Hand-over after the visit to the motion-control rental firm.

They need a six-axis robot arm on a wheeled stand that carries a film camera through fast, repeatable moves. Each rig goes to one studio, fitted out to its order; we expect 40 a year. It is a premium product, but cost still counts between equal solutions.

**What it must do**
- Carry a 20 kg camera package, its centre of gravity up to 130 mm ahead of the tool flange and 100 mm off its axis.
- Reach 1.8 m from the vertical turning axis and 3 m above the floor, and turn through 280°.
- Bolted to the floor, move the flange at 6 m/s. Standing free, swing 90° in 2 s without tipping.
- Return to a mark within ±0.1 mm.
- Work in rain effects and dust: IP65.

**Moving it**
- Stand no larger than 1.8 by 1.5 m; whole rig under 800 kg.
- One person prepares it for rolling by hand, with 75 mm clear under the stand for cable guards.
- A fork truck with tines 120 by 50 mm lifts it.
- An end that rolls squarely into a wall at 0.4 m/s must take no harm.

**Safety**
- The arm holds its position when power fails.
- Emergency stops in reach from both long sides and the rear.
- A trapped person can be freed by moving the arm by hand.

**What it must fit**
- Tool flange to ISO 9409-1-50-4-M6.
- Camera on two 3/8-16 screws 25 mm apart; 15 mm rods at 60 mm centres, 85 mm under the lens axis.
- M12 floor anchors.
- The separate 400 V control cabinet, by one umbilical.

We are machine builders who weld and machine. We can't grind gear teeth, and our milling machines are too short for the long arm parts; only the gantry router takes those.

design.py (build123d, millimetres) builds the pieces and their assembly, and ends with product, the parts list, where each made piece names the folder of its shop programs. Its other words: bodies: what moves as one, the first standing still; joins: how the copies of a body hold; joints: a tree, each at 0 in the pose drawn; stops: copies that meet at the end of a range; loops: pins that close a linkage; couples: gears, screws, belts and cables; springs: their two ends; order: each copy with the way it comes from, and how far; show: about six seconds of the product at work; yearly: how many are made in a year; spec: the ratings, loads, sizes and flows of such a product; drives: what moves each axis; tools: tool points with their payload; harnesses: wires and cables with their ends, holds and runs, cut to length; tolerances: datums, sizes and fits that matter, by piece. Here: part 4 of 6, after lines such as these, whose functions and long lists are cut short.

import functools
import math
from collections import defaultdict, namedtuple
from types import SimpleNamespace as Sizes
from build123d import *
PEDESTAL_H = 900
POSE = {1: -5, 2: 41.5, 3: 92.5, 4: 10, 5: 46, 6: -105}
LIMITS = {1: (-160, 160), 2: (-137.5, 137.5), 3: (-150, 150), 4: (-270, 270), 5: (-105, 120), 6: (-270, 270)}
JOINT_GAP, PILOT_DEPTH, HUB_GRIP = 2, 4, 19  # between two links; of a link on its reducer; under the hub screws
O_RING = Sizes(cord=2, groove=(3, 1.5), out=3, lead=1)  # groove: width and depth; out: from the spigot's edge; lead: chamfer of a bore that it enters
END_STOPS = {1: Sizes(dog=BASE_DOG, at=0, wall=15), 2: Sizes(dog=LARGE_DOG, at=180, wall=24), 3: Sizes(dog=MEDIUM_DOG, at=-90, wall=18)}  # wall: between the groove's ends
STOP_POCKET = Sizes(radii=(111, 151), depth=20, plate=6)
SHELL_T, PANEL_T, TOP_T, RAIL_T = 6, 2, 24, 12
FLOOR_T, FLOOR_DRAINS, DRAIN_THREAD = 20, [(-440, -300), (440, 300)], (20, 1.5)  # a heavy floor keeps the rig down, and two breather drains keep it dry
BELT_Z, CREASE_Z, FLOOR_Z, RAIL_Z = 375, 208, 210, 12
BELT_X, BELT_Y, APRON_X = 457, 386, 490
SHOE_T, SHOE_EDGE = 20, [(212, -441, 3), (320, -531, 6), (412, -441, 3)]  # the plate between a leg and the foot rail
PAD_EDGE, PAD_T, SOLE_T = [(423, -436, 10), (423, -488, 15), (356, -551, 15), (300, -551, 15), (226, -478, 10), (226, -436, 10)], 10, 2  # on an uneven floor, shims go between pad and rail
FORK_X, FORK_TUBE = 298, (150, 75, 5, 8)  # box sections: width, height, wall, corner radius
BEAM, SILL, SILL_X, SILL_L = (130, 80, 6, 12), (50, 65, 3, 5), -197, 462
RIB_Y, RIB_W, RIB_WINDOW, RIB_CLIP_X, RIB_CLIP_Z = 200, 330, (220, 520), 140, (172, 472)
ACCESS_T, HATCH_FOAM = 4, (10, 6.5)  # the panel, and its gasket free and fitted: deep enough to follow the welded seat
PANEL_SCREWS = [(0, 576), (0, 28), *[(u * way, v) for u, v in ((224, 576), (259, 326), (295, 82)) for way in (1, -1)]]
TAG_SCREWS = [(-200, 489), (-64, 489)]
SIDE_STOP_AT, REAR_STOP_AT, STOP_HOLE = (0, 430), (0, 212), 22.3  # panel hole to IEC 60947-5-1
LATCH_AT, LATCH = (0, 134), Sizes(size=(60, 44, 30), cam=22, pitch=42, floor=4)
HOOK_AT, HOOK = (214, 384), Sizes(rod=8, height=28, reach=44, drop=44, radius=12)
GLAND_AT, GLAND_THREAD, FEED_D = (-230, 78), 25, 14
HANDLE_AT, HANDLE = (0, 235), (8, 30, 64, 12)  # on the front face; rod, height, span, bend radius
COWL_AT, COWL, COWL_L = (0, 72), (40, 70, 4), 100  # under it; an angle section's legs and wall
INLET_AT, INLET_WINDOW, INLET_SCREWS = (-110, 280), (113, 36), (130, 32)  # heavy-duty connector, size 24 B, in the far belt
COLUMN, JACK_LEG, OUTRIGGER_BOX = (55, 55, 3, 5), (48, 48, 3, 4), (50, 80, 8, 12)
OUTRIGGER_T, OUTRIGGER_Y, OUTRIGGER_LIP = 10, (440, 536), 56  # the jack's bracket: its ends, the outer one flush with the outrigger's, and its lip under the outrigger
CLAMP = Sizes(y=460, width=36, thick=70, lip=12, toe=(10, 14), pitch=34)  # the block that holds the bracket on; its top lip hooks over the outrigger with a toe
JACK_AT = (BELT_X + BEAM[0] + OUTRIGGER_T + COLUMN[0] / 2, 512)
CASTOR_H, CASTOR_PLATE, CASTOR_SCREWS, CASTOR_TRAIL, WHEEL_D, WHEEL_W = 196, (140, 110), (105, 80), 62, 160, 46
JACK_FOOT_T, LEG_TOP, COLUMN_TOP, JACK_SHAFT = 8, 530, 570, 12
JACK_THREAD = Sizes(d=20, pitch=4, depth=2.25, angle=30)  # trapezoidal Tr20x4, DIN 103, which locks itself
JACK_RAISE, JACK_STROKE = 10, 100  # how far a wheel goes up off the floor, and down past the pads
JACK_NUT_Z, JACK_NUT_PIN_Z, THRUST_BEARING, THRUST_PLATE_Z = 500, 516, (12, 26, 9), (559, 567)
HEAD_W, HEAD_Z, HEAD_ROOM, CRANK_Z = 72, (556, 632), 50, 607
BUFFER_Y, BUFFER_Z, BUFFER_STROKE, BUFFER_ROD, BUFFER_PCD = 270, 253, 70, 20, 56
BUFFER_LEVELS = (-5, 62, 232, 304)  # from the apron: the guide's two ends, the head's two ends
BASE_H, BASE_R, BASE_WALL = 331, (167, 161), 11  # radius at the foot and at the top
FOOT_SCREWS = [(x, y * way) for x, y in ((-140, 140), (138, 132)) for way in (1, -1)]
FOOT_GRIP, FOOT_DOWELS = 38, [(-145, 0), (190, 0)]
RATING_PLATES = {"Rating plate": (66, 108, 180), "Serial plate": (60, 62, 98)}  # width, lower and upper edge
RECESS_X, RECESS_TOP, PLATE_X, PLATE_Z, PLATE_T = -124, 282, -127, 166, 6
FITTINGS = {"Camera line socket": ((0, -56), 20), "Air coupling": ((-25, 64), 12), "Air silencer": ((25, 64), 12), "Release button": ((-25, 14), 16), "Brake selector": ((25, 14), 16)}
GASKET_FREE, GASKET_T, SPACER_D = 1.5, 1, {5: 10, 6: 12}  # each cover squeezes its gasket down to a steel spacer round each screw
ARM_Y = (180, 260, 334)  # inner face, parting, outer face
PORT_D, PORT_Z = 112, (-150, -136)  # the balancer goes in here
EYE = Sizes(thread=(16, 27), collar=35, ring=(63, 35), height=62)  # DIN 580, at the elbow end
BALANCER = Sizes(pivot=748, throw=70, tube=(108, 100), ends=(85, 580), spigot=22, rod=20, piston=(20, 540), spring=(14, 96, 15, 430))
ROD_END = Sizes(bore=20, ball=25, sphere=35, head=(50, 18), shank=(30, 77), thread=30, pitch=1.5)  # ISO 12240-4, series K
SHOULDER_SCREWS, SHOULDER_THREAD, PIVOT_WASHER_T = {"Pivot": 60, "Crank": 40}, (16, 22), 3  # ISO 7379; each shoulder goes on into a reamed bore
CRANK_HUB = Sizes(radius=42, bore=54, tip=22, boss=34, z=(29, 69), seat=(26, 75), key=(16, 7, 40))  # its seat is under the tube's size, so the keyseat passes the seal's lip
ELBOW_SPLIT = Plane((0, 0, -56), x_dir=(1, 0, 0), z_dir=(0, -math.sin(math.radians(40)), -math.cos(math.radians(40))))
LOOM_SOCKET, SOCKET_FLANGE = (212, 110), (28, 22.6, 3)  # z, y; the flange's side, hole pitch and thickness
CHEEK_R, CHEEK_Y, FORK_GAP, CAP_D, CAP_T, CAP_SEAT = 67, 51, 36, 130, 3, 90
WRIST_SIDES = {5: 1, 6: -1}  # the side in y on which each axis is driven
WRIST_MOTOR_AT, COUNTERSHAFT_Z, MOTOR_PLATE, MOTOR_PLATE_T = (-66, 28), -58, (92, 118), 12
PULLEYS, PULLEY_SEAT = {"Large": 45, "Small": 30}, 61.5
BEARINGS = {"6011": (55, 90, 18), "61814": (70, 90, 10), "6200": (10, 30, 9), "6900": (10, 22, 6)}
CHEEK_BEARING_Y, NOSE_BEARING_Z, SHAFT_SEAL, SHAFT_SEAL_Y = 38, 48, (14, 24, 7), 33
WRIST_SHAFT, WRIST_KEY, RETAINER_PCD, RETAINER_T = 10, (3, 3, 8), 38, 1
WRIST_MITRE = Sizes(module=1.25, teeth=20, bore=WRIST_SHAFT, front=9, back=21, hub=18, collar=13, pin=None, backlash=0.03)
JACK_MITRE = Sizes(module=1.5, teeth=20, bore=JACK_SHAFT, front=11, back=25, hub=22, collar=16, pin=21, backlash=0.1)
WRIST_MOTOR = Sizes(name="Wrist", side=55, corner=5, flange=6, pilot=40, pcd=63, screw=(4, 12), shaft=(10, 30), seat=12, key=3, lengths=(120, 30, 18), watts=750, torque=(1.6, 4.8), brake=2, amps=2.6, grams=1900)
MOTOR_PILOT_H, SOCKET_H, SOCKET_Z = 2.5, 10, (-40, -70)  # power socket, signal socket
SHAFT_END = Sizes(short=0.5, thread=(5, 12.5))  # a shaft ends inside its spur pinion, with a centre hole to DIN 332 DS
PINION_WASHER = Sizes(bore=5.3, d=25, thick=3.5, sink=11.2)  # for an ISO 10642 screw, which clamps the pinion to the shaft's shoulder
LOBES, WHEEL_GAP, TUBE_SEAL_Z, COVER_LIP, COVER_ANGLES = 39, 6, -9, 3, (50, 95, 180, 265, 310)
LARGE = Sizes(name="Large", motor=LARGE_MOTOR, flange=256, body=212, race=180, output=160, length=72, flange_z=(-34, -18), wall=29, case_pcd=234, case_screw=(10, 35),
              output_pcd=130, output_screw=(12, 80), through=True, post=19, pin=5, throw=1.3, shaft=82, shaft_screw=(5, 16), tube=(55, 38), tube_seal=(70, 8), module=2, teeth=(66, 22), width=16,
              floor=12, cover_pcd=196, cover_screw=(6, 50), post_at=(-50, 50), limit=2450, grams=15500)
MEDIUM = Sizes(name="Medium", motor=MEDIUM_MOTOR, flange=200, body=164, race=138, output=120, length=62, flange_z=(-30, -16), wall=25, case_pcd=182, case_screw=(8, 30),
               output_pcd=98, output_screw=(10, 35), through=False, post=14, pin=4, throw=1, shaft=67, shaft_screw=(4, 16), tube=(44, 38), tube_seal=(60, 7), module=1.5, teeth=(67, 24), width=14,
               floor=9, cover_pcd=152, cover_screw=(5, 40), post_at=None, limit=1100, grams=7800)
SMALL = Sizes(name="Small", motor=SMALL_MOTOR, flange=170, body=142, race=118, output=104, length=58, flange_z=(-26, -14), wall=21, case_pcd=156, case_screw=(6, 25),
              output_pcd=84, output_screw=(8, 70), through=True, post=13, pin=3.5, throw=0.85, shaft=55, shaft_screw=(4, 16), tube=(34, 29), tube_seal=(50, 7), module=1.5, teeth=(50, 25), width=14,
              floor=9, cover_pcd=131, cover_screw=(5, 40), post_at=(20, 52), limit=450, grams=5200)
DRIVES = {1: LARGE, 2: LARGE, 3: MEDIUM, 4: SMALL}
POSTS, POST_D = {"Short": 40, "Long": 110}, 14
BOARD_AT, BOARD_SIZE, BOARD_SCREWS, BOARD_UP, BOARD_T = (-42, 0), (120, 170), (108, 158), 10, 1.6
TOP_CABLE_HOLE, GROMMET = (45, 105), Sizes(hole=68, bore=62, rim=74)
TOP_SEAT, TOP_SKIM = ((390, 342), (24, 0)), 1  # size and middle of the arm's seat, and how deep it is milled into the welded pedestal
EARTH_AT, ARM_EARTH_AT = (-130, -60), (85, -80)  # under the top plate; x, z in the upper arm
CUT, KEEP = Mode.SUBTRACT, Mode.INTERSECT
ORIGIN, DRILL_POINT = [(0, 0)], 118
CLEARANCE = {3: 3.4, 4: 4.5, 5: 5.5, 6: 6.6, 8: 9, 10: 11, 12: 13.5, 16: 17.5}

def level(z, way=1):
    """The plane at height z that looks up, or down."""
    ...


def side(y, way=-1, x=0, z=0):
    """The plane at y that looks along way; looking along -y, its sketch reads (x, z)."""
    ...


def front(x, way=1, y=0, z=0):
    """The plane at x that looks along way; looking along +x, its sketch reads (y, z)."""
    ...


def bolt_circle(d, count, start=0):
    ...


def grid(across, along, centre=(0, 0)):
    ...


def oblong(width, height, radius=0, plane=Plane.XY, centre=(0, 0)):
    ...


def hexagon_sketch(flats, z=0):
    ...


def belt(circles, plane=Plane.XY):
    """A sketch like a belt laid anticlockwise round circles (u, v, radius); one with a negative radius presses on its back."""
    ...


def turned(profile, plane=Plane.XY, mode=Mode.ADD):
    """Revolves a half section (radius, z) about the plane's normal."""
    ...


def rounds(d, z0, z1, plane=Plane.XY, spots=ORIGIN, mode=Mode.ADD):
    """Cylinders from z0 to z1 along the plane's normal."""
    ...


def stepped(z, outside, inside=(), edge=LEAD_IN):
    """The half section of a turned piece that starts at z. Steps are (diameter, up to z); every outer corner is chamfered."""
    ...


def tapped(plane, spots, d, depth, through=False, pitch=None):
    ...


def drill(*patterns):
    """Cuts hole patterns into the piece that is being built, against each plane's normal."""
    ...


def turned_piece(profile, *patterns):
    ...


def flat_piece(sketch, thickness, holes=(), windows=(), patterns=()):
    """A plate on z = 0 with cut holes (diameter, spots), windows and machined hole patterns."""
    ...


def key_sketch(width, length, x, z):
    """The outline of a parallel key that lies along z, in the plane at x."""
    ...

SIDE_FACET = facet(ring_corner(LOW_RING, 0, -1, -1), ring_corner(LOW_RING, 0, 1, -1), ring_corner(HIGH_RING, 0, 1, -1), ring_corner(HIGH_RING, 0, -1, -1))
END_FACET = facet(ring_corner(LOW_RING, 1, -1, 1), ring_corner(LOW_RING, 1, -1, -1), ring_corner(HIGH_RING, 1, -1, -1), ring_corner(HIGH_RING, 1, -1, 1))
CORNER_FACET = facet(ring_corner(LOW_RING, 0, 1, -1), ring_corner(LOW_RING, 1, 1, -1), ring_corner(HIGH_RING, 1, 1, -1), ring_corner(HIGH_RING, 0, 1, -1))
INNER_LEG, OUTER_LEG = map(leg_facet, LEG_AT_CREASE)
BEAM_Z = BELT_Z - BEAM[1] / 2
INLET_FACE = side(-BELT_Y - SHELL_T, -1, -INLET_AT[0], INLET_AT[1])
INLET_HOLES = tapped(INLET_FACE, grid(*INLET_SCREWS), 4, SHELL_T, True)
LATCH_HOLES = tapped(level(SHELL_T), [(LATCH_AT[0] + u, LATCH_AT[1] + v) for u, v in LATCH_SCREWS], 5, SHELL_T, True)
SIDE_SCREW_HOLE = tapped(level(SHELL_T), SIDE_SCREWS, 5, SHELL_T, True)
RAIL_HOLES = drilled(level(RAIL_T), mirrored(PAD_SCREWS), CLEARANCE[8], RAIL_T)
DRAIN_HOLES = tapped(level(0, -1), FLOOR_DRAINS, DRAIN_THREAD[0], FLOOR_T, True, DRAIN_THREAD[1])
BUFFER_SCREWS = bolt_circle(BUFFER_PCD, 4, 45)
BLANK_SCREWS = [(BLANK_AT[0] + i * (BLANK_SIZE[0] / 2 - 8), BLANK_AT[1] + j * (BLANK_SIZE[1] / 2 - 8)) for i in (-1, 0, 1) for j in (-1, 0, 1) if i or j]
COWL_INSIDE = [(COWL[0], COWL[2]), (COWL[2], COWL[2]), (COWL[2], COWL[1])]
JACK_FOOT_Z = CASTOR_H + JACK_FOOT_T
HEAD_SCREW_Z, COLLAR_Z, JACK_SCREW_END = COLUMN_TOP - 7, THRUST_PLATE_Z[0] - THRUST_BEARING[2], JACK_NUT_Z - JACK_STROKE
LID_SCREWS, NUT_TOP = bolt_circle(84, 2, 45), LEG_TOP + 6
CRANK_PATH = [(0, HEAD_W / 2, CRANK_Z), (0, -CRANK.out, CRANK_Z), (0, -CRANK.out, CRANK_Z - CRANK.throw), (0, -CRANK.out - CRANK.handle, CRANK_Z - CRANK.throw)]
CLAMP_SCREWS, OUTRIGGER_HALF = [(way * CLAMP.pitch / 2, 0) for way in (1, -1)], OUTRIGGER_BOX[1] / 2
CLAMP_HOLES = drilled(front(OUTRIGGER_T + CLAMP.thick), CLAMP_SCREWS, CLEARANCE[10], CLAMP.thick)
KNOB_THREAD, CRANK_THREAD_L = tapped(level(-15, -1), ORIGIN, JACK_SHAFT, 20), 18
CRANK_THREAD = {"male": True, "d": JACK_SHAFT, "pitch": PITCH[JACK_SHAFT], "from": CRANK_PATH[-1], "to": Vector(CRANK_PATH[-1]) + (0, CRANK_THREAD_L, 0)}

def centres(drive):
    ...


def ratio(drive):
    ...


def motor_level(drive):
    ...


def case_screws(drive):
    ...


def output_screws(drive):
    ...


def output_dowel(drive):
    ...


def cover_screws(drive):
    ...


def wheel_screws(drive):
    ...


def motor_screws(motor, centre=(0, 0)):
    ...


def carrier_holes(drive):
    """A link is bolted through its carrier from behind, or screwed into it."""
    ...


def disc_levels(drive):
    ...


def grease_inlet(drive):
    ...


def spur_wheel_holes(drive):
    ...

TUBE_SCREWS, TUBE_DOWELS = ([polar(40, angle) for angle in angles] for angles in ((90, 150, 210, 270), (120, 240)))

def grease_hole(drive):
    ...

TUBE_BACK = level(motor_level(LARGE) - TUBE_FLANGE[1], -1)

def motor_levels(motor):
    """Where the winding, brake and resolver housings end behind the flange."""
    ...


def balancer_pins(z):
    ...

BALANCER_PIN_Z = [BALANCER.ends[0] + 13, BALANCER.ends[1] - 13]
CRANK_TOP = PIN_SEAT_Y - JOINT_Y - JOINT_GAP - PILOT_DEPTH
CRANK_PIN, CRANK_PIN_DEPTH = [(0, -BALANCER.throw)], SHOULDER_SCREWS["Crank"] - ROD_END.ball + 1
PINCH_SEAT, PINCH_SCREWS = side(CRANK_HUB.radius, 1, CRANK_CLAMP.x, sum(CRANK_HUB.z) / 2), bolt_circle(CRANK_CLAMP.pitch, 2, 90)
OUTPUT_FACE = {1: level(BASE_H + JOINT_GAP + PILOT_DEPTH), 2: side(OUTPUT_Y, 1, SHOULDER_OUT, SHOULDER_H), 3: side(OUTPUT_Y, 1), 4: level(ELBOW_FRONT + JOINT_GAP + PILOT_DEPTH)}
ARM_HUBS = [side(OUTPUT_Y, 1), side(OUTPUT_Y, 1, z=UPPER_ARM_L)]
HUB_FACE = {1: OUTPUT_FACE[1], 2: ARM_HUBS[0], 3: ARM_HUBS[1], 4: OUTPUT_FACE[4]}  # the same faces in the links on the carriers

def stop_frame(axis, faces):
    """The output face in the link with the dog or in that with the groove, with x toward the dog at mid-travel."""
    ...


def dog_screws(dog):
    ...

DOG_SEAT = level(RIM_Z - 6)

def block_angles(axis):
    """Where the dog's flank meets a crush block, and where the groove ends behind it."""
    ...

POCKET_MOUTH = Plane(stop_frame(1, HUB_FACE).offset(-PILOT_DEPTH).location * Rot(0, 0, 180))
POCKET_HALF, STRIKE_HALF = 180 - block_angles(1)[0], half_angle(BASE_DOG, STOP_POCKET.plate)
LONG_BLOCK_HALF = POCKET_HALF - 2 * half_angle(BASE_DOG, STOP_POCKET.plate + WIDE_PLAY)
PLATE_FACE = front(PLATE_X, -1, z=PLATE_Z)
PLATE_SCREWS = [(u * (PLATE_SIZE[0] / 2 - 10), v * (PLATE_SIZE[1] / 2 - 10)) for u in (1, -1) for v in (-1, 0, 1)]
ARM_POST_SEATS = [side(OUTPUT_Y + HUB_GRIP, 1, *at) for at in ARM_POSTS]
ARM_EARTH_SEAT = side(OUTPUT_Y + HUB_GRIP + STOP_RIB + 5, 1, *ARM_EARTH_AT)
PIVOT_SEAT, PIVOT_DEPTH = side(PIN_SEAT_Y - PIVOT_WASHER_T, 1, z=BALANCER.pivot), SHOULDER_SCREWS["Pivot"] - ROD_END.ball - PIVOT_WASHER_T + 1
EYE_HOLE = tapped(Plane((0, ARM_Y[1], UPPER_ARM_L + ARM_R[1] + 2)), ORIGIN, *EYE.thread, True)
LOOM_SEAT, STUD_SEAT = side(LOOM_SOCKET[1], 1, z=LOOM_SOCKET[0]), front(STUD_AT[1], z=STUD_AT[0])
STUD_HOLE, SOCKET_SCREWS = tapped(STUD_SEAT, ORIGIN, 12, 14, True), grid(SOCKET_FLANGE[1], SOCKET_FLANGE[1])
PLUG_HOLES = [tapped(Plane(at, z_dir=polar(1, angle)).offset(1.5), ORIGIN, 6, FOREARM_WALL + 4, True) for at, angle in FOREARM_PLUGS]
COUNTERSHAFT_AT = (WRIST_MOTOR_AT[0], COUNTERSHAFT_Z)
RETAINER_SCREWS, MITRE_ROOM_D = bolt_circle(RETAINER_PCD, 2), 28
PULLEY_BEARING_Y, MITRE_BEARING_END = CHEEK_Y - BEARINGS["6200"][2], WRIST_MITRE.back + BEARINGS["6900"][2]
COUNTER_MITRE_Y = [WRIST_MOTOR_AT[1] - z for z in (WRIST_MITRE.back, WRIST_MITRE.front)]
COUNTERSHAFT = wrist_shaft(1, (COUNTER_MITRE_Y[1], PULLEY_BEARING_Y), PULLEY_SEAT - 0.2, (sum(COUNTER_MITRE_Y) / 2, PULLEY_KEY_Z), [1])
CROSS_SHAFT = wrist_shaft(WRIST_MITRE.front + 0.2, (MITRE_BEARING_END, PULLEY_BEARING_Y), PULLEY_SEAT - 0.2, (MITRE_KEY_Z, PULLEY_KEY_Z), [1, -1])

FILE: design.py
# ======== Electrical fittings and standard parts ========

def make_interface_board():
    return flat_piece(oblong(*BOARD_SIZE, 3), BOARD_T, [(4.3, grid(*BOARD_SCREWS))])


def make_fitting(thread, inside, steps, hexagon=0):
    """A round fitting whose thread goes into a panel at z = 0."""
    with BuildPart() as fitting:
        turned(stepped(-inside, [(thread, 0), *steps], edge=0.8))
        if hexagon:
            extrude(hexagon_sketch(hexagon), 5)
    return fitting.part


def make_loom_socket():
    width, _, thick = SOCKET_FLANGE
    with BuildPart() as socket:
        add(make_fitting(20, 16, [(24, ANGLED_PLUG.seat), (23, 24)]))
        add(flat_piece(oblong(width, width, 2.5), thick, [(3.2, SOCKET_SCREWS)]))
    return socket.part


ANGLED_PLUG, BASE_PLUG_H, LOOM_PLUG_H = Sizes(d=28, seat=12, reach=56), 86, 44
PLUG_THREAD = tapped(level(ANGLED_PLUG.seat, -1), ORIGIN, 23, 12, pitch=1)


def make_angled_plug(height):
    """An M23 plug that screws onto its socket and turns the cable along x."""
    with BuildPart() as plug:
        turned(stepped(ANGLED_PLUG.seat, [(ANGLED_PLUG.d + 2, 27), (ANGLED_PLUG.d - 3, height - 14), (ANGLED_PLUG.d + 4, height + 16)], [(23, 24), (0, height + 16)], 1))
        turned(stepped(0, [(ANGLED_PLUG.d - 3, ANGLED_PLUG.reach - 16), (ANGLED_PLUG.d, ANGLED_PLUG.reach)], edge=1), front(0, z=height))
    return plug.part


def make_stop_button():
    return turned_piece([(0, -48), (10, -48), (10, -18), (11, -18), (11, 2), (15, 2), (15, 12), (9, 12), (9, 19), (20, 19), (20, 31, 7), (0, 33)])


def make_gland():
    with BuildPart() as gland:
        turned([(0, -10), (GLAND_THREAD / 2, -10), (GLAND_THREAD / 2, 0), (14.5, 0), (14.5, 28, 5), (0, 28)])
        extrude(hexagon_sketch(30), 18)
        rounds(FEED_D, -10, 28, mode=CUT)
    return gland.part


HOOD = Sizes(exit=(76, 62), cable=36, seat=16, ears=bolt_circle(150, 2))
HOOD_EXIT = Plane((20, 0, HOOD.exit[1]), z_dir=(1, -1, 0))
HOOD_HOLES = tapped(level(HOOD.seat), HOOD.ears, 6, HOOD.seat, True)


def make_inlet():
    with BuildPart() as inlet:
        extrude(oblong(166, 44, 4), 4)
        extrude(oblong(INLET_WINDOW[0] - 1, INLET_WINDOW[1] - 1, 3, level(-14)), 42)
        extrude(belt([(*ear, 8) for ear in HOOD.ears]), HOOD.seat)
        rounds(CLEARANCE[4], 0, 4, spots=grid(*INLET_SCREWS), mode=CUT)
        drill(HOOD_HOLES)
    return inlet.part


def make_hood():
    with BuildPart() as hood:
        extrude(oblong(120, 46, 6, level(HOOD.seat)), 76)
        extrude(belt([(*ear, 8) for ear in HOOD.ears], level(HOOD.seat)), 8)
        turned(stepped(15, [(44, HOOD.exit[0])], edge=2), HOOD_EXIT)
        extrude(oblong(INLET_WINDOW[0] - 1, INLET_WINDOW[1] - 1, 3, level(HOOD.seat)), 12, mode=CUT)
        rounds(CLEARANCE[6], 0, 30, spots=HOOD.ears, mode=CUT)
    return hood.part


def clip_centre(bore):
    """Where the bundle lies in a P-clip: out from its screw, and up from its seat."""
    return max(16, bore / 2 + 8), bore / 2 + 2.1


def make_clip(bore):
    """A rubber-lined P-clip; its screw stands on the origin, and the bundle runs along y."""
    centre = clip_centre(bore)
    with BuildPart() as clip:
        extrude(oblong(centre[0] + 7, 13, 2, centre=(centre[0] / 2 - 3.5, 0)), 2)
        rounds(bore + 4, -6.5, 6.5, side(0), [centre])
        rounds(bore, -7, 7, side(0), [centre], CUT)
        rounds(CLEARANCE[6], 0, 2, mode=CUT)
    return clip.part


HEADS = {3: (5.5, 2.5), 4: (7, 3), 5: (8.5, 4), 6: (10, 5), 8: (13, 6), 9.525: (14.3, 8), 10: (16, 8), 12: (18, 10), 16: (24, 14)}  # ISO 4762: head, key
BUTTON_HEADS = {3: (5.7, 1.65, 2), 4: (7.6, 2.2, 2.5), 5: (9.5, 2.75, 3), 6: (10.5, 3.3, 4), 8: (14, 4.4, 5)}  # ISO 7380: head, height, key


def socket_screw(section, top, key, depth):
    with BuildPart() as screw:
        turned(section)
        extrude(hexagon_sketch(key, top), -depth, mode=CUT)
    return screw.part


def make_cap_screw(d, length):
    head, key = HEADS[d]
    return socket_screw([(0, -length), (d / 2, -length), (d / 2, 0), (head / 2, 0), (head / 2, 0.9 * d), (head / 2 - 0.1 * d, d), (0, d)], d, key, 0.55 * d)


def make_button_screw(d, length):
    head, height, key = BUTTON_HEADS[d]
    return socket_screw([(0, -length), (d / 2, -length), (d / 2, 0), (head / 2, 0), (head / 2, 0.2 * height), (0.4 * head, 0.62 * height), (0.24 * head, height), (0, height)], height, key, 0.6 * height)


def make_pinion_screw(length):
    r, head = SHAFT_END.thread[0] / 2, PINION_WASHER.sink / 2
    return socket_screw([(0, -length), (r, -length), (r, r - head), (head, 0), (0, 0)], 0, 3, 1.9)


def make_set_screw(d, length):
    return socket_screw(stepped(-length, [(d, 0)]), 0, d / 2, d / 2)


def make_shoulder_screw(length):
    d, thread = SHOULDER_THREAD
    return socket_screw(stepped(-length - thread, [(d, -length), (ROD_END.bore - 0.02, 0), (30, 14)]), 14, 10, 8)


def make_eye_bolt():
    with BuildPart() as bolt:
        turned(stepped(-EYE.thread[1], [(EYE.thread[0], 0), (EYE.collar, 8)], edge=1))
        with Locations(side(0, z=EYE.height - EYE.ring[0] / 2 + 2)):
            Torus(sum(EYE.ring) / 4, (EYE.ring[0] - EYE.ring[1]) / 4)
    return bolt.part


def make_bolt(d, length, flats, height):
    with BuildPart() as bolt:
        extrude(hexagon_sketch(flats), height)
        rounds(d, -length, 0)
    return bolt.part


def make_nut(d, flats, height):
    return flat_piece(hexagon_sketch(flats), height, [(d, ORIGIN)])


def make_lock_nut(d, flats, height):
    with BuildPart() as nut:
        add(make_nut(d, flats, height))
        turned([(d / 2, height), (0.47 * flats, height), (0.47 * flats, height + 0.3 * d, 0.15 * d), (d / 2, height + 0.3 * d)])
    return nut.part


def make_ring(bore, outside, width):
    return turned_piece(stepped(0, [(outside, width)], [(bore, width)], 0))


def make_o_ring(radius, z):
    with BuildPart() as ring:
        with Locations((0, 0, z)):
            Torus(radius, O_RING.cord / 2)
    return ring.part


def make_grease_nipple():
    with BuildPart() as nipple:
        turned([(1, -5.5), (3, -5.5), (3, 3), (2.2, 4.5), (2.2, 6), (3.25, 7.5), (2, 10), (0, 10), (0, 7), (1, 7)])
        extrude(hexagon_sketch(7) - Face(Wire.make_circle(1)), 3)
    return nipple.part


def make_lip_seal(bore, outside, width):
    r, rim = bore / 2 - 0.4, outside / 2 + 0.1  # lip and coat as moulded
    return turned_piece([(rim, 0), (rim, width), (r + 1, width), (r, 1.5), (r, 0.5), (r + 1.5, 0.5), (r + 2.2, width - 1.5), (rim - 1.5, width - 1.5), (rim - 1.5, 0)])


def make_bearing_ring(name, outer):
    bore, outside, width = BEARINGS[name]
    between = bore + 0.32 * (outside - bore)
    return make_ring(between + 0.06, outside, width) if outer else make_ring(bore, between, width)


def make_pin(d, length):
    return turned_piece(stepped(0, [(d, length)], edge=0.1 * d))


def make_key(width, height, length):
    with BuildPart() as key:
        extrude(key_sketch(width, length, 0, 0), height)
    return key.part


STANDOFF_THREAD = tapped(level(BOARD_UP), ORIGIN, 4, 7.5)


def make_standoff():
    with BuildPart() as standoff:
        extrude(hexagon_sketch(7), BOARD_UP)
        rounds(4, -7, 0)
        drill(STANDOFF_THREAD)
    return standoff.part


# ======== Where each copy lies, what it moves with, and the order in which it is fitted ========

HERE = Location()
X, Y, Z = Vector(1, 0, 0), Vector(0, 1, 0), Vector(0, 0, 1)
PLACES, BODIES = defaultdict(list), defaultdict(list)
ORDER, JOINS, JOINTS, COUPLES, STOPS, LOOPS, SPRINGS = [], [], [], [], [], [], []
MOTORS, CLIPS, SOCKETS = {}, {}, {}
THROUGH_HATCH = Vector(-800, 0, 160)


class Station:
    """A frame in which pieces are fitted to one body."""

    def __init__(self, frame, body, steps):
        self.frame, self.body, self.steps = frame, body, steps

    def at(self, place=HERE, body=None):
        return Station(self.frame * (place.location if isinstance(place, Plane) else place), body or self.body, self.steps)

    def on_bench(self, group):
        """What follows is built aside, and later put as "@group"."""
        self.steps.append({"group": group, "steps": []})
        return Station(self.frame, self.body, self.steps[-1]["steps"])

    def beside(self, other):
        """This frame, for pieces that go in among the other's steps."""
        return Station(self.frame, self.body, other.steps)

    def point(self, *local):
        return Plane(self.frame).from_local_coords(Vector(*local))

    def way(self, *local):
        return (self.point(*local) - self.frame.position).normalized()

    def local(self, move):
        return Plane(self.frame).to_local_coords(self.frame.position + move)

    def copy(self, piece, place=HERE, body=None):
        PLACES[piece].append(self.at(place).frame)
        name = f"{piece}-{len(PLACES[piece])}"
        BODIES[body or self.body].append(name)
        return name

    def put(self, names, way=Z, travel=60, **how):
        """One step of the order; a list of moves in place of the way is a path."""
        moves = {"path": [self.point(move) - self.frame.position for move in way]} if isinstance(way, list) else {"from": self.way(way), "travel": travel}
        self.steps.append({"put": names, **moves, **how})

    def fit(self, piece, place=HERE, way=Z, travel=60, body=None, how=None, **joins):
        name = self.copy(piece, place, body)
        self.put([name], way, travel, **(how or {}))
        JOINS.extend([name, other, kind] for kind, others in joins.items() for other in others)
        return name

    def screw(self, piece, plane, spots=ORIGIN, travel=None, way=None, **how):
        """Screws, nuts or pins that come down on the plane."""
        names = [self.copy(piece, plane.location * Pos(*spot)) for spot in spots]
        length = piece.rpartition("x")[2]
        self.put(names, way or plane.z_dir, travel or (int(length) + 4 if length.isdigit() else 25), **how)
        return names

    def joint(self, name, moves, axis=Z, kind="hinge", **more):
        JOINTS.append({"name": name, "type": kind, "on": self.body, "moves": moves, "at": self.frame.position, "axis": self.way(axis), **more})
        return self.at(body=moves)

    def bearing(self, name, place, inner_body, way=Z):
        rings = [self.copy(f"Bearing {name} outer ring", place), self.copy(f"Bearing {name} inner ring", place, inner_body)]
        self.put(rings, way, 70)
        return rings


def cap_screw(size):
    return f"Screw M{size[0]}x{size[1]}"


def couple(follows, drive, factor, between, **more):
    COUPLES.append({"follows": follows, "drive": drive, "ratio": factor, "between": between, **more})


def both_hands(plane, thickness=SHELL_T):
    """A flat plate's place, and that of the same plate turned over for the other side of x = 0."""
    flip = lambda v: Vector(-v.X, v.Y, v.Z)
    return plane, Plane(flip(plane.origin + plane.z_dir * thickness), flip(plane.x_dir), -flip(plane.z_dir))


def build_pedestal(floor):
    """MIG-welded corner to corner in a jig, from the floor plate up."""
    halves = [floor, floor.at(Rot(0, 0, 180))]
    plate = floor.fit("Floor plate", Pos(0, 0, FLOOR_Z))
    ribs = [half.fit("Rib", side(-RIB_Y, z=FLOOR_Z + FLOOR_T), weld=[plate]) for half in halves]
    top = floor.fit("Top plate", Pos(0, 0, PEDESTAL_H - TOP_T), weld=ribs)
    skirts = [half.fit(piece, way=-Y, weld=[plate]) for half, piece in zip(halves, ("Near skirt", "Far skirt"))]
    beams, sides, ends = [], [], []
    for half in halves:
        apron = half.fit("Apron", front(-APRON_X, -1), -X, weld=[plate, *skirts])
        half.fit("Fork tube", side(0, x=FORK_X, z=BELT_Z - FORK_TUBE[1] / 2), travel=100, weld=skirts)
        beams.append(half.fit("Jack beam", Rot(0, 0, 180) * side(0, x=BELT_X + BEAM[0] / 2, z=BEAM_Z).location, -X, weld=[apron, *skirts]))
        for way in (1, -1):
            along = lambda x: Plane((x, 0, BEAM_Z), -X, Y * way)
            cap = half.fit("Outrigger cap", along(-BELT_X - BEAM[0] / 2).offset(BELT_Y + SHELL_T - BEAM[2]), Y * way, weld=beams[-1:])
            half.fit("Outrigger box", along(OUTRIGGER_BOX[0] / 2 - BELT_X - BEAM[0]), Y * way, weld=[beams[-1], cap])
    for half, skirt, beam, end in zip(halves, skirts, beams, ("Rear plate", "Front plate")):
        sides.append(half.fit("Side plate", SIDE_FACET.plane, SIDE_FACET.plane.z_dir, weld=[skirt, top]))
        ends.append(half.fit(end, END_FACET.plane, END_FACET.plane.z_dir, weld=[beam, top]))
    for k, half in enumerate(halves):
        rail = half.fit("Foot rail", Pos(0, 0, RAIL_Z), -Y, weld=[skirts[k]])
        for hand, way in enumerate((1, -1)):
            corner, inner, outer = (both_hands(which.plane)[hand] for which in (CORNER_FACET, INNER_LEG, OUTER_LEG))
            half.fit("Corner plate", corner, corner.z_dir * way, weld=[sides[k], ends[(k + hand + 1) % 2]])
            shoe = half.fit("Leg shoe", both_hands(level(RAIL_Z + RAIL_T), SHOE_T)[hand], -Y, weld=[rail])
            leg = half.fit("Inner leg plate", inner, -Y, weld=[skirts[k], shoe])
            half.fit("Outer leg plate", outer, (way, -1, 0), weld=[skirts[k], shoe, leg])
    for y, skirt in zip((SHELL_T - BELT_Y, BELT_Y), skirts):
        floor.fit("Gusset", side(y), X, 160, weld=[plate])
    floor.fit("Sill", side(0, x=SILL_X, z=PEDESTAL_H + TOP_SKIM + SILL[1] / 2), weld=[top])
    floor.at(SIDE_FACET.plane).fit("Cable hook", Pos(*HOOK_AT, SHELL_T), weld=sides[:1])
    nose = halves[1].at(END_FACET.plane.offset(SHELL_T))
    nose.fit("Front handle", Pos(*HANDLE_AT), weld=ends[1:])
    upper, _, lower = (Vector(*corner, COWL_L / 2) for corner in COWL_INSIDE)
    on_its_edges = Pos(*COWL_AT) * Plane((upper + lower) / 2, -Z, (upper - lower).cross(Z)).location.inverse()
    cheeks = [nose.fit("Cowl cheek", on_its_edges * Pos(0, 0, z), weld=ends[1:]) for z in (0, COWL_L - COWL[2])]
    nose.fit("Front cowl", on_its_edges, weld=cheeks)
    floor.at(Pos(0, 0, FLOOR_Z)).screw("Breather drain", DRAIN_HOLES.plane, FLOOR_DRAINS)
    for half, name, rear in zip(halves, ("near", "far"), (-1, 1)):
        for sole, pad_seat in zip(both_hands(level(0), SOLE_T), both_hands(level(SOLE_T), PAD_T)):
            half.fit("Pad sole", sole, -Z, glue=[half.fit("Floor pad", pad_seat, -Z)])
        half.screw("Button screw M8x20", level(RAIL_Z + RAIL_T), RAIL_HOLES.spots)
        face = half.at(SIDE_FACET.plane.offset(SHELL_T))
        face.fit("Strap latch", Pos(*LATCH_AT))
        face.screw("Button screw M5x10", level(LATCH.floor), LATCH_HOLES.spots)
        face.screw("Button screw M5x10", level(0), SIDE_SCREW_HOLE.spots)
        fit_stop_button(face.at(Pos(*SIDE_STOP_AT)), SHELL_T, name, (0, -295, -56), (700 * rear, 0, -100))
    for name, half, way, row, bore in (("inlet", 1, 1, 0, 19), ("riser", 1, 1, 1, 19), ("pair", 1, -1, 1, 10), ("stops", 0, -1, 1, 4)):
        fit_clip(halves[half].at(side(-RIB_Y, 1, way * RIB_CLIP_X, FLOOR_Z + FLOOR_T + RIB_CLIP_Z[row])), name, None, 180 * (way > 0), bore, THROUGH_HATCH)
    inlet = halves[1].at(INLET_FACE)
    SOCKETS["inlet"] = inlet, inlet.fit("Umbilical inlet")
    inlet.screw("Button screw M4x10", level(4), INLET_HOLES.spots)


def fit_stop_button(panel, thickness, name, *from_the_hatch):
    panel.fit("Stop collar")
    SOCKETS[f"{name} stop"] = panel, panel.fit("Stop button", travel=70)
    panel.screw("Panel nut M22", level(-thickness, -1), way=[(0, 0, -50), *from_the_hatch])


def close_pedestal(floor):
    frame = floor.at(END_FACET.plane.offset(SHELL_T))
    frame.fit("Panel gasket")
    frame.screw("Panel spacer", level(0), PANEL_SCREWS)
    rear = frame.at(level(HATCH_FOAM[1]))
    bench = rear.on_bench("access panel")
    panel, face = bench.fit("Access panel"), bench.at(level(ACCESS_T))
    JOINS.extend([nut, panel, "press"] for nut in bench.screw("Clinch nut M4", level(0, -1), [(u, -v) for u, v in BLANK_SCREWS + TAG_SCREWS]))
    face.fit("Blanking plate")  # bedded in flange sealant
    face.fit("Tag plate")
    face.screw("Button screw M4x10", level(PANEL_T), BLANK_SCREWS + TAG_SCREWS)
    fit_stop_button(face.at(Pos(*REAR_STOP_AT)), ACCESS_T, "rear")
    gland = face.at(Pos(*GLAND_AT))
    SOCKETS["gland"] = gland, gland.fit("Cable gland")
    gland.screw("Panel nut M25", level(-ACCESS_T, -1))
    rear.put(["@access panel"], travel=90)
    rear.screw("Button screw M6x20", level(ACCESS_T), PANEL_SCREWS)
    inlet = SOCKETS["inlet"][0]
    SOCKETS["hood"] = inlet.at(HOOD_EXIT), inlet.fit("Umbilical hood")
    inlet.screw("Screw M6x20", level(HOOD.seat + 8), HOOD.ears)


def build_jack(floor, n, sx, sy, trail):
    """Winding the crank pushes the castor down and lifts the pedestal off its pads."""
    site = floor.at(Pos(sx * JACK_AT[0], sy * JACK_AT[1]) * Rot(0, 0, 90 + 90 * sy))
    inward = sx * sy
    leg = site.at(Pos(0, 0, JACK_NUT_Z - 130)).joint(f"jack {n}", f"jack leg {n}", -Z, "slide", range=[-JACK_RAISE, JACK_STROKE]).body
    screw = site.at(Pos(0, 0, COLUMN_TOP + 6)).joint(f"jack screw {n}", f"jack screw {n}").body
    crank = site.at(Pos(0, 0, CRANK_Z)).joint(f"jack crank {n}", f"jack crank {n}", -Y, range=[travel / JACK_THREAD.pitch * 360 for travel in (-JACK_RAISE, JACK_STROKE)]).body

    bench = site.at(body=leg).on_bench(f"jack leg {n}")
    foot = bench.fit("Jack foot", Pos(0, 0, CASTOR_H))
    bench.fit("Jack leg", weld=[foot])
    spindle = bench.at(body=screw).on_bench(f"jack spindle {n}")
    thread = spindle.fit("Jack screw")
    nut = spindle.fit("Jack nut", way=-Z, travel=150, body=leg)
    washer = spindle.screw("Stop washer", level(JACK_SCREW_END, -1))[0]
    spindle.screw("Screw M8x16", level(JACK_SCREW_END - 3, -1))
    bench.put([f"@jack spindle {n}"], travel=160)
    for way in (1, -1):
        bench.fit("Spring pin 6x10", front(way * (JACK_LEG[0] / 2 - 10), way, z=JACK_NUT_PIN_Z), X * way, press=[nut])
    bench.put([bench.copy("Thrust bearing shaft washer", Pos(0, 0, COLLAR_Z), screw), bench.copy("Thrust bearing housing washer", Pos(0, 0, THRUST_PLATE_Z[0] - 3), site.body)])

    jack = site.on_bench(f"jack {n}")
    column = jack.fit("Jack column")
    jack.fit("Thrust plate", Pos(0, 0, THRUST_PLATE_Z[0]), weld=[column])
    section = lambda y: Plane((inward * (COLUMN[0] / 2 + OUTRIGGER_T), JACK_AT[1] - y, BEAM_Z), X * -inward, Y * inward)
    jack.fit("Outrigger plate", section(sum(OUTRIGGER_Y) / 2), X * inward, weld=[column])
    jack.put([f"@jack leg {n}"], -Z, 420)
    jack.fit("Jack head")
    for way in (1, -1):
        jack.screw("Button screw M5x12", front(way * HEAD_W / 2, way, z=HEAD_SCREW_Z))
    down, across = Pos(0, 0, CRANK_Z) * Rot(180, 0, 0), side(0, z=CRANK_Z).location * Rot(0, 0, 90)
    driven = jack.fit("Jack mitre gear", down * Rot(0, 0, 90), body=screw)
    jack.fit("Spring pin 4x20", side(-10, 1, z=CRANK_Z - JACK_MITRE.pin), Y, body=screw, press=[driven, thread])
    driver = jack.fit("Jack mitre gear", across, body=crank)
    handle = jack.fit("Jack crank", way=-Y, travel=100, body=crank)
    jack.fit("Spring pin 4x20", Pos(0, -JACK_MITRE.pin, CRANK_Z - 10), body=crank, press=[driver, handle])
    jack.fit("Crank knob", side(CRANK_THREAD["to"].Y + KNOB_THREAD.plane.origin.Z, z=CRANK_PATH[-1][2]), -Y, body=crank)
    jack.fit("Jack lid", Pos(0, 0, HEAD_Z[1]))
    jack.screw("Button screw M4x10", level(HEAD_Z[1] + PANEL_T), LID_SCREWS)

    fork = jack.at(Pos(0, 0, CASTOR_H - 20), leg).joint(f"swivel {n}", f"castor {n}").at(Pos(0, 0, 20 - CASTOR_H) * Rot(0, 0, trail - 90 - 90 * sy))
    wheel = fork.at(side(0, x=CASTOR_TRAIL, z=WHEEL_D / 2)).joint(f"wheel {n}", f"wheel {n}")
    jack.put([jack.copy("Castor plate", body=leg), fork.copy("Castor fork"), wheel.copy("Castor wheel"), wheel.copy("Castor tyre")], -Z)
    for way in (1, -1):
        jack.at(body=leg).screw("Lock nut M10", level(CASTOR_H - 6, -1), [spot for spot in grid(*CASTOR_SCREWS) if spot[0] * way > 0], way=[(150 * way, 0, 0)])
    jack.at(body=leg).screw("Bolt M10x25", level(JACK_FOOT_Z), grid(*CASTOR_SCREWS))
    site.put([f"@jack {n}"], X * -inward, 200)
    clamp = site.at(section(CLAMP.y))
    clamp.fit("Jack clamp", way=Y, travel=100)
    clamp.screw("Screw M10x90", CLAMP_HOLES.plane, CLAMP_SCREWS)
    couple(f"jack screw {n}", f"jack crank {n}", 1, [driven, driver])
    couple(f"jack {n}", f"jack screw {n}", JACK_THREAD.pitch / 360, [nut, thread])
    STOPS.extend([{"joint": f"jack {n}", "at": -JACK_RAISE, "between": [nut, thread]}, {"joint": f"jack {n}", "at": JACK_STROKE, "between": [nut, washer]}])

def build_buffer(apron, n):
    inner, guide_end, head, _ = BUFFER_LEVELS
    bench = apron.on_bench(f"buffer {n}")
    guide = bench.fit("Buffer guide")
    plunger = bench.at(Pos(0, 0, 30)).joint(f"buffer {n}", f"buffer {n}", -Z, "slide", range=[0, BUFFER_STROKE]).at(Pos(0, 0, -30))
    spring = plunger.fit("Buffer spring", Pos(0, 0, guide_end))
    rod = plunger.fit("Buffer rod", travel=280)
    washer = plunger.screw("Washer M12", level(inner, -1))[0]
    plunger.screw("Lock nut M12", level(inner - 2.5, -1))
    plunger.fit("Buffer head")
    apron.put([f"@buffer {n}"], travel=120)
    apron.screw("Screw M6x16", level(10), BUFFER_SCREWS)
    SPRINGS.append({"copy": spring, "from": [apron.body, apron.point(0, 0, guide_end)], "to": [plunger.body, apron.point(0, 0, head)]})
    STOPS.extend([{"joint": f"buffer {n}", "at": 0, "between": [washer, guide]}, {"joint": f"buffer {n}", "at": BUFFER_STROKE, "between": [rod, guide]}])


def fit_reducer(seat, axis, output_body):
    """The reducer comes as a sealed unit; seat is its frame, on the link that carries its case."""
    drive, output = DRIVES[axis], seat.at(Rot(0, 0, OUTPUT_TURN[axis]), output_body)
    piece = lambda part: f"{drive.name} reducer {part}"
    shaft = seat.at(Rot(0, 0, -LOBES * OUTPUT_TURN[axis]), seat.at(Pos(0, 0, 7 - drive.length)).joint(f"input {axis}", f"input {axis}").body)
    carrier, eccentric = output.copy(piece("carrier")), shaft.copy(piece("shaft"))
    parts = [seat.copy(piece("case")), carrier, eccentric, seat.copy(piece("seal"), Pos(0, 0, -14)), output.copy(piece("tube seal"), Pos(0, 0, TUBE_SEAL_Z)),
             *[seat.copy(piece("bearing"), Pos(0, 0, z)) for z in (-27, 1 - drive.length)], seat.copy(piece("pilot O-ring")), output.copy(piece("face O-ring"))]
    couple(f"input {axis}", f"axis {axis}", LOBES if axis == 3 else -LOBES, [eccentric, carrier], unit=True)
    for turn, letter, (low, _) in zip((0, 180), "ab", disc_levels(drive)):
        disc = shaft.at(Rot(0, 0, turn) * Pos(drive.throw, 0, low) * Rot(0, 0, (LOBES + 1) * OUTPUT_TURN[axis])).joint(f"disc {axis}{letter}", f"disc {axis}{letter}")
        parts.append(disc.copy(piece("disc")))
        couple(f"disc {axis}{letter}", f"input {axis}", -1 - 1 / LOBES, [parts[-1], eccentric], unit=True)
    seat.put(parts, travel=100)
    seat.screw(cap_screw(drive.case_screw), level(drive.flange_z[1]), case_screws(drive))
    output.fit("Pin 8x20", Pos(*output_dowel(drive)[0], -10), press=[carrier])


def bolt_output(link, face, drive):
    link.at(face).screw(cap_screw(drive.output_screw), carrier_holes(drive)[1].plane, output_screws(drive), 330)


def fit_gear_cover(seat, axis, way_in):
    drive, back = DRIVES[axis], level(motor_level(DRIVES[axis]), -1)
    shaft = seat.at(Rot(0, 0, -LOBES * OUTPUT_TURN[axis]), f"input {axis}")
    wheel = shaft.copy(f"{drive.name} spur wheel")
    seat.put([wheel], way_in)
    shaft.screw(cap_screw(drive.shaft_screw), spur_wheel_holes(drive).plane, wheel_screws(drive))
    bench = seat.on_bench(f"gear cover {axis}")
    cover = bench.fit(f"{drive.name} gear cover")  # cover, tube and motor are bedded in flange sealant
    bench.screw("Grease plug", back, grease_hole(drive).spots)
    bench.screw("Grease nipple", back, grease_inlet(drive))
    seat.put([f"@gear cover {axis}"], way_in)
    seat.screw(cap_screw(drive.cover_screw), back, cover_screws(drive), way=way_in)
    seat.fit(f"{drive.name} cable tube", way=-Z, travel=320, press=[] if drive is LARGE else [cover])
    if drive is LARGE:
        JOINS.extend([pin, cover, "press"] for pin in seat.screw("Pin 8x16", TUBE_BACK.offset(-16), TUBE_DOWELS))
        seat.screw("Screw M8x20", TUBE_BACK, TUBE_SCREWS)
    return wheel


def fit_motor(seat, axis, motor, pinion, pinion_place, phase, sockets, way_in):
    """A servo motor with its keyed pinion; seat is its flange's frame. Gives the pinion's copy."""
    bench = seat.on_bench(f"motor {axis}")
    housing = bench.at(Rot(0, 0, sockets))
    rotor = bench.at(Pos(0, 0, -7)).joint(f"motor {axis}", f"rotor {axis}").at(Pos(0, 0, 7) * Rot(0, 0, phase))
    piece = lambda part: f"{motor.name} motor {part}"
    parts = [housing.copy(piece("stator")), rotor.copy(piece("rotor")), housing.copy(piece("brake")), housing.copy(piece("resolver")),
             *[housing.copy(piece("bearing"), Pos(0, 0, z)) for z in (-11.9, motor_levels(motor)[0])], housing.copy(piece("seal"), level(MOTOR_PILOT_H, -1))]
    bench.put(parts)
    if motor is WRIST_MOTOR:
        gear = rotor.fit(pinion, pinion_place, glue=[parts[1]])  # oil-proof retaining compound for 175 C; the key drives, and the teeth thrust the gear onto its shoulder
    else:
        gear, end = rotor.fit(pinion, pinion_place), level(motor.shaft[1])
        rotor.screw("Pinion washer", end)
        rotor.screw("Pinion screw, thread lock", end.offset(PINION_WASHER.thick))
    seat.put([f"@motor {axis}"], way_in)
    seat.screw(cap_screw(motor.screw), level(-motor.flange, -1), motor_screws(motor), way=way_in)
    MOTORS[axis] = Sizes(station=housing, stator=parts[0], rotor=parts[1], kind=motor)
    return gear


def fit_drive_motor(seat, axis, wheel, way_in, sockets=0):
    drive = DRIVES[axis]
    teeth = drive.teeth[1]
    phase = 180 / teeth * (1 - teeth % 2) + ratio(drive) * OUTPUT_TURN[axis]
    pinion = fit_motor(seat.at(Pos(centres(drive), 0, motor_level(drive))), axis, drive.motor, f"{drive.name} pinion", Pos(0, 0, drive.motor.shaft[1] - drive.motor.seat), phase, sockets, way_in)
    couple(f"motor {axis}", f"input {axis}", -drive.teeth[0] / teeth, [pinion, wheel])


def fit_clip(seat, name, post, turn, bore, *from_afar, over_edge=False):
    """A P-clip, on a post or straight on its seat; the harness runs along the clip's y."""
    if post:
        seat.fit(f"{post} harness post", travel=20)
    top = seat.at(Pos(0, 0, POSTS.get(post, 0)) * Rot(0, 0, turn))
    way = [Z * 60, *map(top.local, from_afar)] if from_afar else Z
    place = Pos(0, 0, 2) * Rot(180, 0, 0) if over_edge else HERE
    out, up = clip_centre(bore)
    CLIPS[name] = top.at(place * Pos(out, 0, up)), top.fit(f"Cable clip {bore}", place, way, 30 if over_edge else 20)
    top.screw("Screw M6x12", level(2), way=way)


def fit_earth_screw(seat, name, way_in):
    """A ring lug lies between its head and the washer."""
    seat.screw("Earth lock washer", level(0), way=way_in)
    SOCKETS[name] = seat.at(level(0.7)), seat.screw("Screw M6x12", level(1.7), way=way_in)[0]


def fit_stop_dog(link, axis):
    dog, seat = END_STOPS[axis].dog, link.at(stop_frame(axis, OUTPUT_FACE))
    seat.fit(f"{dog.name} stop dog")
    seat.screw("Screw M6x20", DOG_SEAT, dog_screws(dog))


def fit_crush_blocks(link, axis, casting):
    for way in (1, -1):
        place = Pos(0, 0, -PILOT_DEPTH) * Rot(0, 0, way * sum(block_angles(axis)) / 2)
        link.at(stop_frame(axis, HUB_FACE)).fit(f"Crush block of axis {axis}", place, -Z, 30, glue=[casting])


def fit_long_crush_block(link, casting):
    pocket = link.at(POCKET_MOUTH)
    block = pocket.fit("Crush block of axis 1", way=-Z, travel=30, glue=[casting])
    for face in (level(0), level(STOP_POCKET.depth, -1)):
        pocket.fit("Strike plate", face.location * Rot(0, 0, LONG_BLOCK_HALF + STRIKE_HALF), -Z, 30, glue=[block])


def post_seat(seat, drive):
    return seat.at(Pos(*drive.post_at, motor_level(drive)) * Rot(180, 0, 0))


def arm_axis(parent, axis, place, body, direction):
    """Adds a main axis, and gives the station of the link that it turns."""
    link = parent.at(place * Rot(*(direction * POSE[axis])))
    low, high = LIMITS[axis]
    link.at(Pos(direction * BEARING_AT[axis])).joint(f"axis {axis}", body, direction, range=[low - POSE[axis], high - POSE[axis]])
    return link.at(body=body)


def build_base(base, shoulder):
    for spot in FOOT_DOWELS:
        base.fit("Pin 12x30", Pos(*spot, -14), press=["Top plate-1"])
    earth = base.at(level(-TOP_T, -1)).at(Pos(*EARTH_AT))
    fit_earth_screw(earth, "earth", [Z * 250, earth.local(THROUGH_HATCH)])
    base.fit("Grommet", Pos(*TOP_CABLE_HOLE), press=["Top plate-1"])
    board = base.at(Pos(*BOARD_AT))
    board.screw("Standoff", level(0), grid(*BOARD_SCREWS))
    SOCKETS["board"] = board.at(level(BOARD_UP)), board.fit("Interface board", level(BOARD_UP))
    board.screw("Screw M4x8", level(BOARD_UP + BOARD_T), grid(*BOARD_SCREWS))
    bench = base.on_bench("base")
    column = bench.fit("Base")
    for name in RATING_PLATES:
        bench.fit(name, way=-Y, glue=[column])
    seat, from_below = bench.at(OUTPUT_FACE[1]), [(0, 0, -320)]
    fit_reducer(seat, 1, "shoulder")
    fit_stop_dog(bench, 1)
    turret = shoulder.beside(bench).on_bench("shoulder")
    casting = turret.fit("Shoulder")
    fit_long_crush_block(turret, casting)
    turret.fit("V-ring seal", level(BASE_H), -Z, 20, press=[casting])
    bench.put(["@shoulder"])
    bolt_output(shoulder.beside(bench), OUTPUT_FACE[1], LARGE)
    fit_drive_motor(seat, 1, fit_gear_cover(seat, 1, from_below), from_below)
    fit_clip(post_seat(seat, LARGE), "base", "Long", -45, 19)
    base.put(["@base"], travel=120)  # its foot is bedded in flange sealant
    for way in (1, -1):
        base.screw("Screw M16x60", level(FOOT_GRIP), [spot for spot in FOOT_SCREWS if spot[1] * way > 0], way=[Z * 150, Y * 400 * way])


def close_base(base):
    back = base.at(PLATE_FACE)
    back.fit("Plate gasket", travel=30)
    back.screw("Spacer M5", level(0), PLATE_SCREWS)
    bench = back.on_bench("connector plate")
    bench.fit("Connector plate", level(GASKET_T))
    for piece, (spot, _) in FITTINGS.items():
        fitting = bench.at(Pos(*spot, GASKET_T + PLATE_T))
        SOCKETS[piece] = fitting, fitting.fit(piece, travel=30)
    back.put(["@connector plate"], travel=80)
    back.screw("Button screw M5x20", level(GASKET_T + PLATE_T), PLATE_SCREWS)
    plug = SOCKETS["Camera line socket"][0].at(Rot(0, 0, -14))
    SOCKETS["base plug"] = plug, plug.fit("Base plug")


def build_balancer(arm):
    """The rod pulls the piston against the spring as the arm leaves the upright. Gives the station of its eye."""
    pivot, pin = Vector(0, ARM_Y[1], BALANCER.pivot), Vector(0, ARM_Y[1], 0) + (Z * BALANCER.throw).rotate(Axis.Y, -POSE[2])
    span = (pin - pivot).length
    tube = arm.on_bench("balancer").at(Plane(pivot, x_dir=Y.cross(pin - pivot), z_dir=pin - pivot)).joint("balancer swing", "balancer tube", Y, range=[-15, 15])
    rod = tube.at(Pos(0, 0, span - BALANCER.piston[1])).joint("balancer stroke", "balancer rod", kind="slide", range=[-25, 105])
    caps = [tube.fit("Balancer gland")]
    tube.fit("Rod bush", Pos(0, 0, BALANCER.ends[1] - BALANCER.spigot), press=caps)
    tube.fit("Balancer tube", way=-Z)
    spring = tube.fit("Balancer spring", Pos(0, 0, BALANCER.ends[1] - BALANCER.spigot - SPRING_FITTED), -Z, 500)
    rod.fit("Pull rod", way=-Z, travel=600)
    rod.fit("Balancer piston", way=-Z, travel=140)
    rod.screw("Nut M20", level(0, -1), travel=100)
    caps.insert(0, tube.fit("Balancer foot", way=-Z))
    for cap, z in zip(caps, BALANCER_PIN_Z):
        for plane in balancer_pins(z):
            tube.at(plane).fit("Spring pin 8x20", Pos(0, 0, -20.2), press=[cap])
    tube.put([tube.copy("Rod end"), tube.copy("Rod end ball", side(0), arm.body)], -Z)
    rod.screw("Nut M20", level(BALANCER.piston[1] - ROD_END.shank[1] - 10), travel=50)
    arm.put(["@balancer"], [(0, 0, -1000)], turn={"at": arm.point(pivot), "axis": arm.way(Y), "angle": math.degrees(math.asin(pin.X / span))})
    LOOPS.append({"between": ["balancer rod", "shoulder"], "at": arm.point(pin), "axis": arm.way(Y)})
    SPRINGS.append({"copy": spring, "from": [rod.body, rod.point(0, 0, BALANCER.piston[0])], "to": [tube.body, tube.point(0, 0, BALANCER.ends[1] - BALANCER.spigot)]})
    return rod.at(Pos(0, 0, BALANCER.piston[1]) * Rot(0, 180, 0))


def build_upper_arm(shoulder, arm):
    seat, from_the_side = shoulder.at(OUTPUT_FACE[2]), [(0, 0, -320)]
    fit_reducer(seat, 2, "upper arm")
    bench = arm.on_bench("upper arm")
    casting = bench.fit("Upper arm")
    rings = bench.at(ARM_HUBS[0]).bearing("6011", HERE, shoulder.body, -Z)
    JOINS.extend([ring, other, "press"] for ring, other in zip(rings, (casting, "Large cable tube-2")))
    bench.screw("Washer M20", PIVOT_SEAT, way=[(0, 20, 0), (0, 0, 40), (0, 100, 0)])
    eye = build_balancer(bench).beside(arm)
    bench.fit("Port plug", Pos(0, ARM_Y[1], PORT_Z[0]), -Z, press=[casting])
    bench.screw("Pivot screw", PIVOT_SEAT.offset(PIVOT_WASHER_T + ROD_END.ball), travel=150)
    bench.screw("Lifting eye", EYE_HOLE.plane, travel=40)
    for axis in (2, 3):
        fit_crush_blocks(bench, axis, casting)
    fit_stop_dog(shoulder, 2)
    arm.put(["@upper arm"], Y, 120)
    bolt_output(arm, ARM_HUBS[0], LARGE)
    wheel = fit_gear_cover(seat, 2, from_the_side)
    eye.put([eye.copy("Rod end"), eye.copy("Rod end ball", side(0), shoulder.body)], [Z * -32, eye.local(arm.way(Y) * 120)])  # the balancer's spring is still parked
    seat.fit("Balancer crank", travel=160, how={"turn": {"at": seat.point(0, 0, 0), "axis": seat.way(Z), "angle": -90}}, clamp=["Large cable tube-2"])
    seat.screw("Crank screw", level(CRANK_TOP + ROD_END.ball), CRANK_PIN, 130)
    seat.fit("Crank key", travel=160)
    seat.fit("Circlip 54", level(CRANK_HUB.z[1]), travel=160)
    seat.screw("Screw M8x60", PINCH_SEAT, PINCH_SCREWS, way=[Y * 62, Z * 160])
    fit_drive_motor(seat, 2, wheel, from_the_side)
    fit_clip(post_seat(seat, LARGE), "shoulder", "Long", -45, 18)


def build_elbow(arm, elbow, forearm):
    bench = elbow.on_bench("elbow")
    casting = bench.fit("Elbow")
    third, fourth = bench.at(THIRD_SEAT), bench.at(OUTPUT_FACE[4])
    fit_reducer(third, 3, "upper arm")
    fit_stop_dog(bench, 3)
    wheel = fit_gear_cover(third, 3, [(0, 0, -100), third.local(elbow.way(ELBOW_SPLIT.z_dir) * 300)])
    fit_reducer(fourth, 4, "forearm")
    link = forearm.beside(bench)
    link.fit("Forearm")
    bolt_output(link, OUTPUT_FACE[4], SMALL)
    fit_drive_motor(fourth, 4, fit_gear_cover(fourth, 4, [(0, 0, -260)]), [(0, 0, -260)], 180)
    fit_clip(post_seat(fourth, SMALL), "elbow", "Short", 180, 16)
    fit_drive_motor(third, 3, wheel, [(0, 0, -280)], 180)
    link.at(STUD_SEAT).fit("Harness stud", travel=110)
    for hole in PLUG_HOLES:
        link.screw("Set screw M6x8", hole.plane.offset(-1))
    elbow.put(["@elbow"], -Y, 80)
    arm.screw(cap_screw(MEDIUM.output_screw), ARM_HUBS[1].offset(HUB_GRIP), output_screws(MEDIUM))
    fit_earth_screw(arm.at(ARM_EARTH_SEAT), "arm earth", Z)
    for name, seat, turn in zip(("arm low", "arm high"), ARM_POST_SEATS, (-125, 120)):
        fit_clip(arm.at(seat), name, "Long", turn, 16)


def end_screw(shaft, plane, way=None):
    shaft.screw("Large washer M4", plane, way=way)
    shaft.screw("Button screw M4x10", plane.offset(1), way=way)


def fit_keyed(shaft, spindle, keyseat, piece, place=HERE, way=Z, slides=False):
    shaft.fit("Key 3x3x8", Pos(keyseat[2], 0, keyseat[3]), X, 3, press=[spindle])
    return shaft.fit(piece, place, way, 20, press=[] if slides else [spindle])


def fit_shaft_bearing(shaft, spindle, name, z, outer_body, way):
    rings = shaft.at(body=outer_body).bearing(name, Pos(0, 0, z), shaft.body, way)
    JOINS.append([rings[1], spindle, "press"])
    return rings[0]


def fit_retainer(seat):
    seat.fit("Bearing retainer", travel=20)
    seat.screw("Button screw M3x6", level(RETAINER_T), RETAINER_SCREWS)


def turning(station, name, z, turn):
    """A shaft's station, on a hinge of its own in the bearing at z."""
    return station.at(Pos(0, 0, z)).joint(name, name).at(Pos(0, 0, -z) * Rot(0, 0, turn))


def fit_countershaft(bench, axis, housing):
    """It goes in with its mitre gear and both bearings. Gives the gear and the pulley."""
    way = WRIST_SIDES[axis]
    bore = bench.at(side(0, way, *COUNTERSHAFT_AT))
    shaft = turning(bore.on_bench(f"countershaft {axis}"), f"countershaft {axis}", PULLEY_BEARING_Y + 4, 0)
    spindle = shaft.fit("Countershaft")
    gear = fit_keyed(shaft, spindle, COUNTERSHAFT.keyseats[0], "Wrist mitre gear", level(WRIST_MOTOR_AT[1], -1), -Z)
    fit_shaft_bearing(shaft, spindle, "6900", COUNTER_MITRE_Y[0] - BEARINGS["6900"][2], bore.body, -Z)
    JOINS.append([fit_shaft_bearing(shaft, spindle, "6200", PULLEY_BEARING_Y, bore.body, Z), housing, "press"])
    bore.put([f"@countershaft {axis}"], travel=70)
    fit_retainer(bore.at(level(CHEEK_Y)))
    pulley = fit_keyed(shaft.beside(bore), spindle, COUNTERSHAFT.keyseats[1], "Plain pulley", slides=True)
    end_screw(shaft.beside(bore), level(PULLEY_SEAT))
    return gear, pulley


def fit_cross_shaft(bench, sleeve, name, inner_piece):
    """A sleeve with its oil seal and its shaft. Gives the shaft's station and the copies of sleeve, shaft and inner piece."""
    carrier = bench.fit(sleeve)
    bench.fit("Shaft seal", Pos(0, 0, SHAFT_SEAL_Y), press=[carrier])
    shaft = turning(bench.on_bench(name), name, PULLEY_BEARING_Y + 4, 0)
    spindle = shaft.fit("Cross shaft")
    JOINS.append([fit_shaft_bearing(shaft, spindle, "6200", PULLEY_BEARING_Y, bench.body, Z), carrier, "press"])
    bench.put([f"@{name}"])
    fit_retainer(bench.at(level(CHEEK_Y)))
    shaft = shaft.beside(bench)
    fit_shaft_bearing(shaft, spindle, "6900", WRIST_MITRE.back, bench.body, -Z)
    inner = fit_keyed(shaft, spindle, CROSS_SHAFT.keyseats[0], inner_piece, way=-Z)
    end_screw(shaft, level(WRIST_MITRE.front, -1))
    return shaft, carrier, spindle, inner
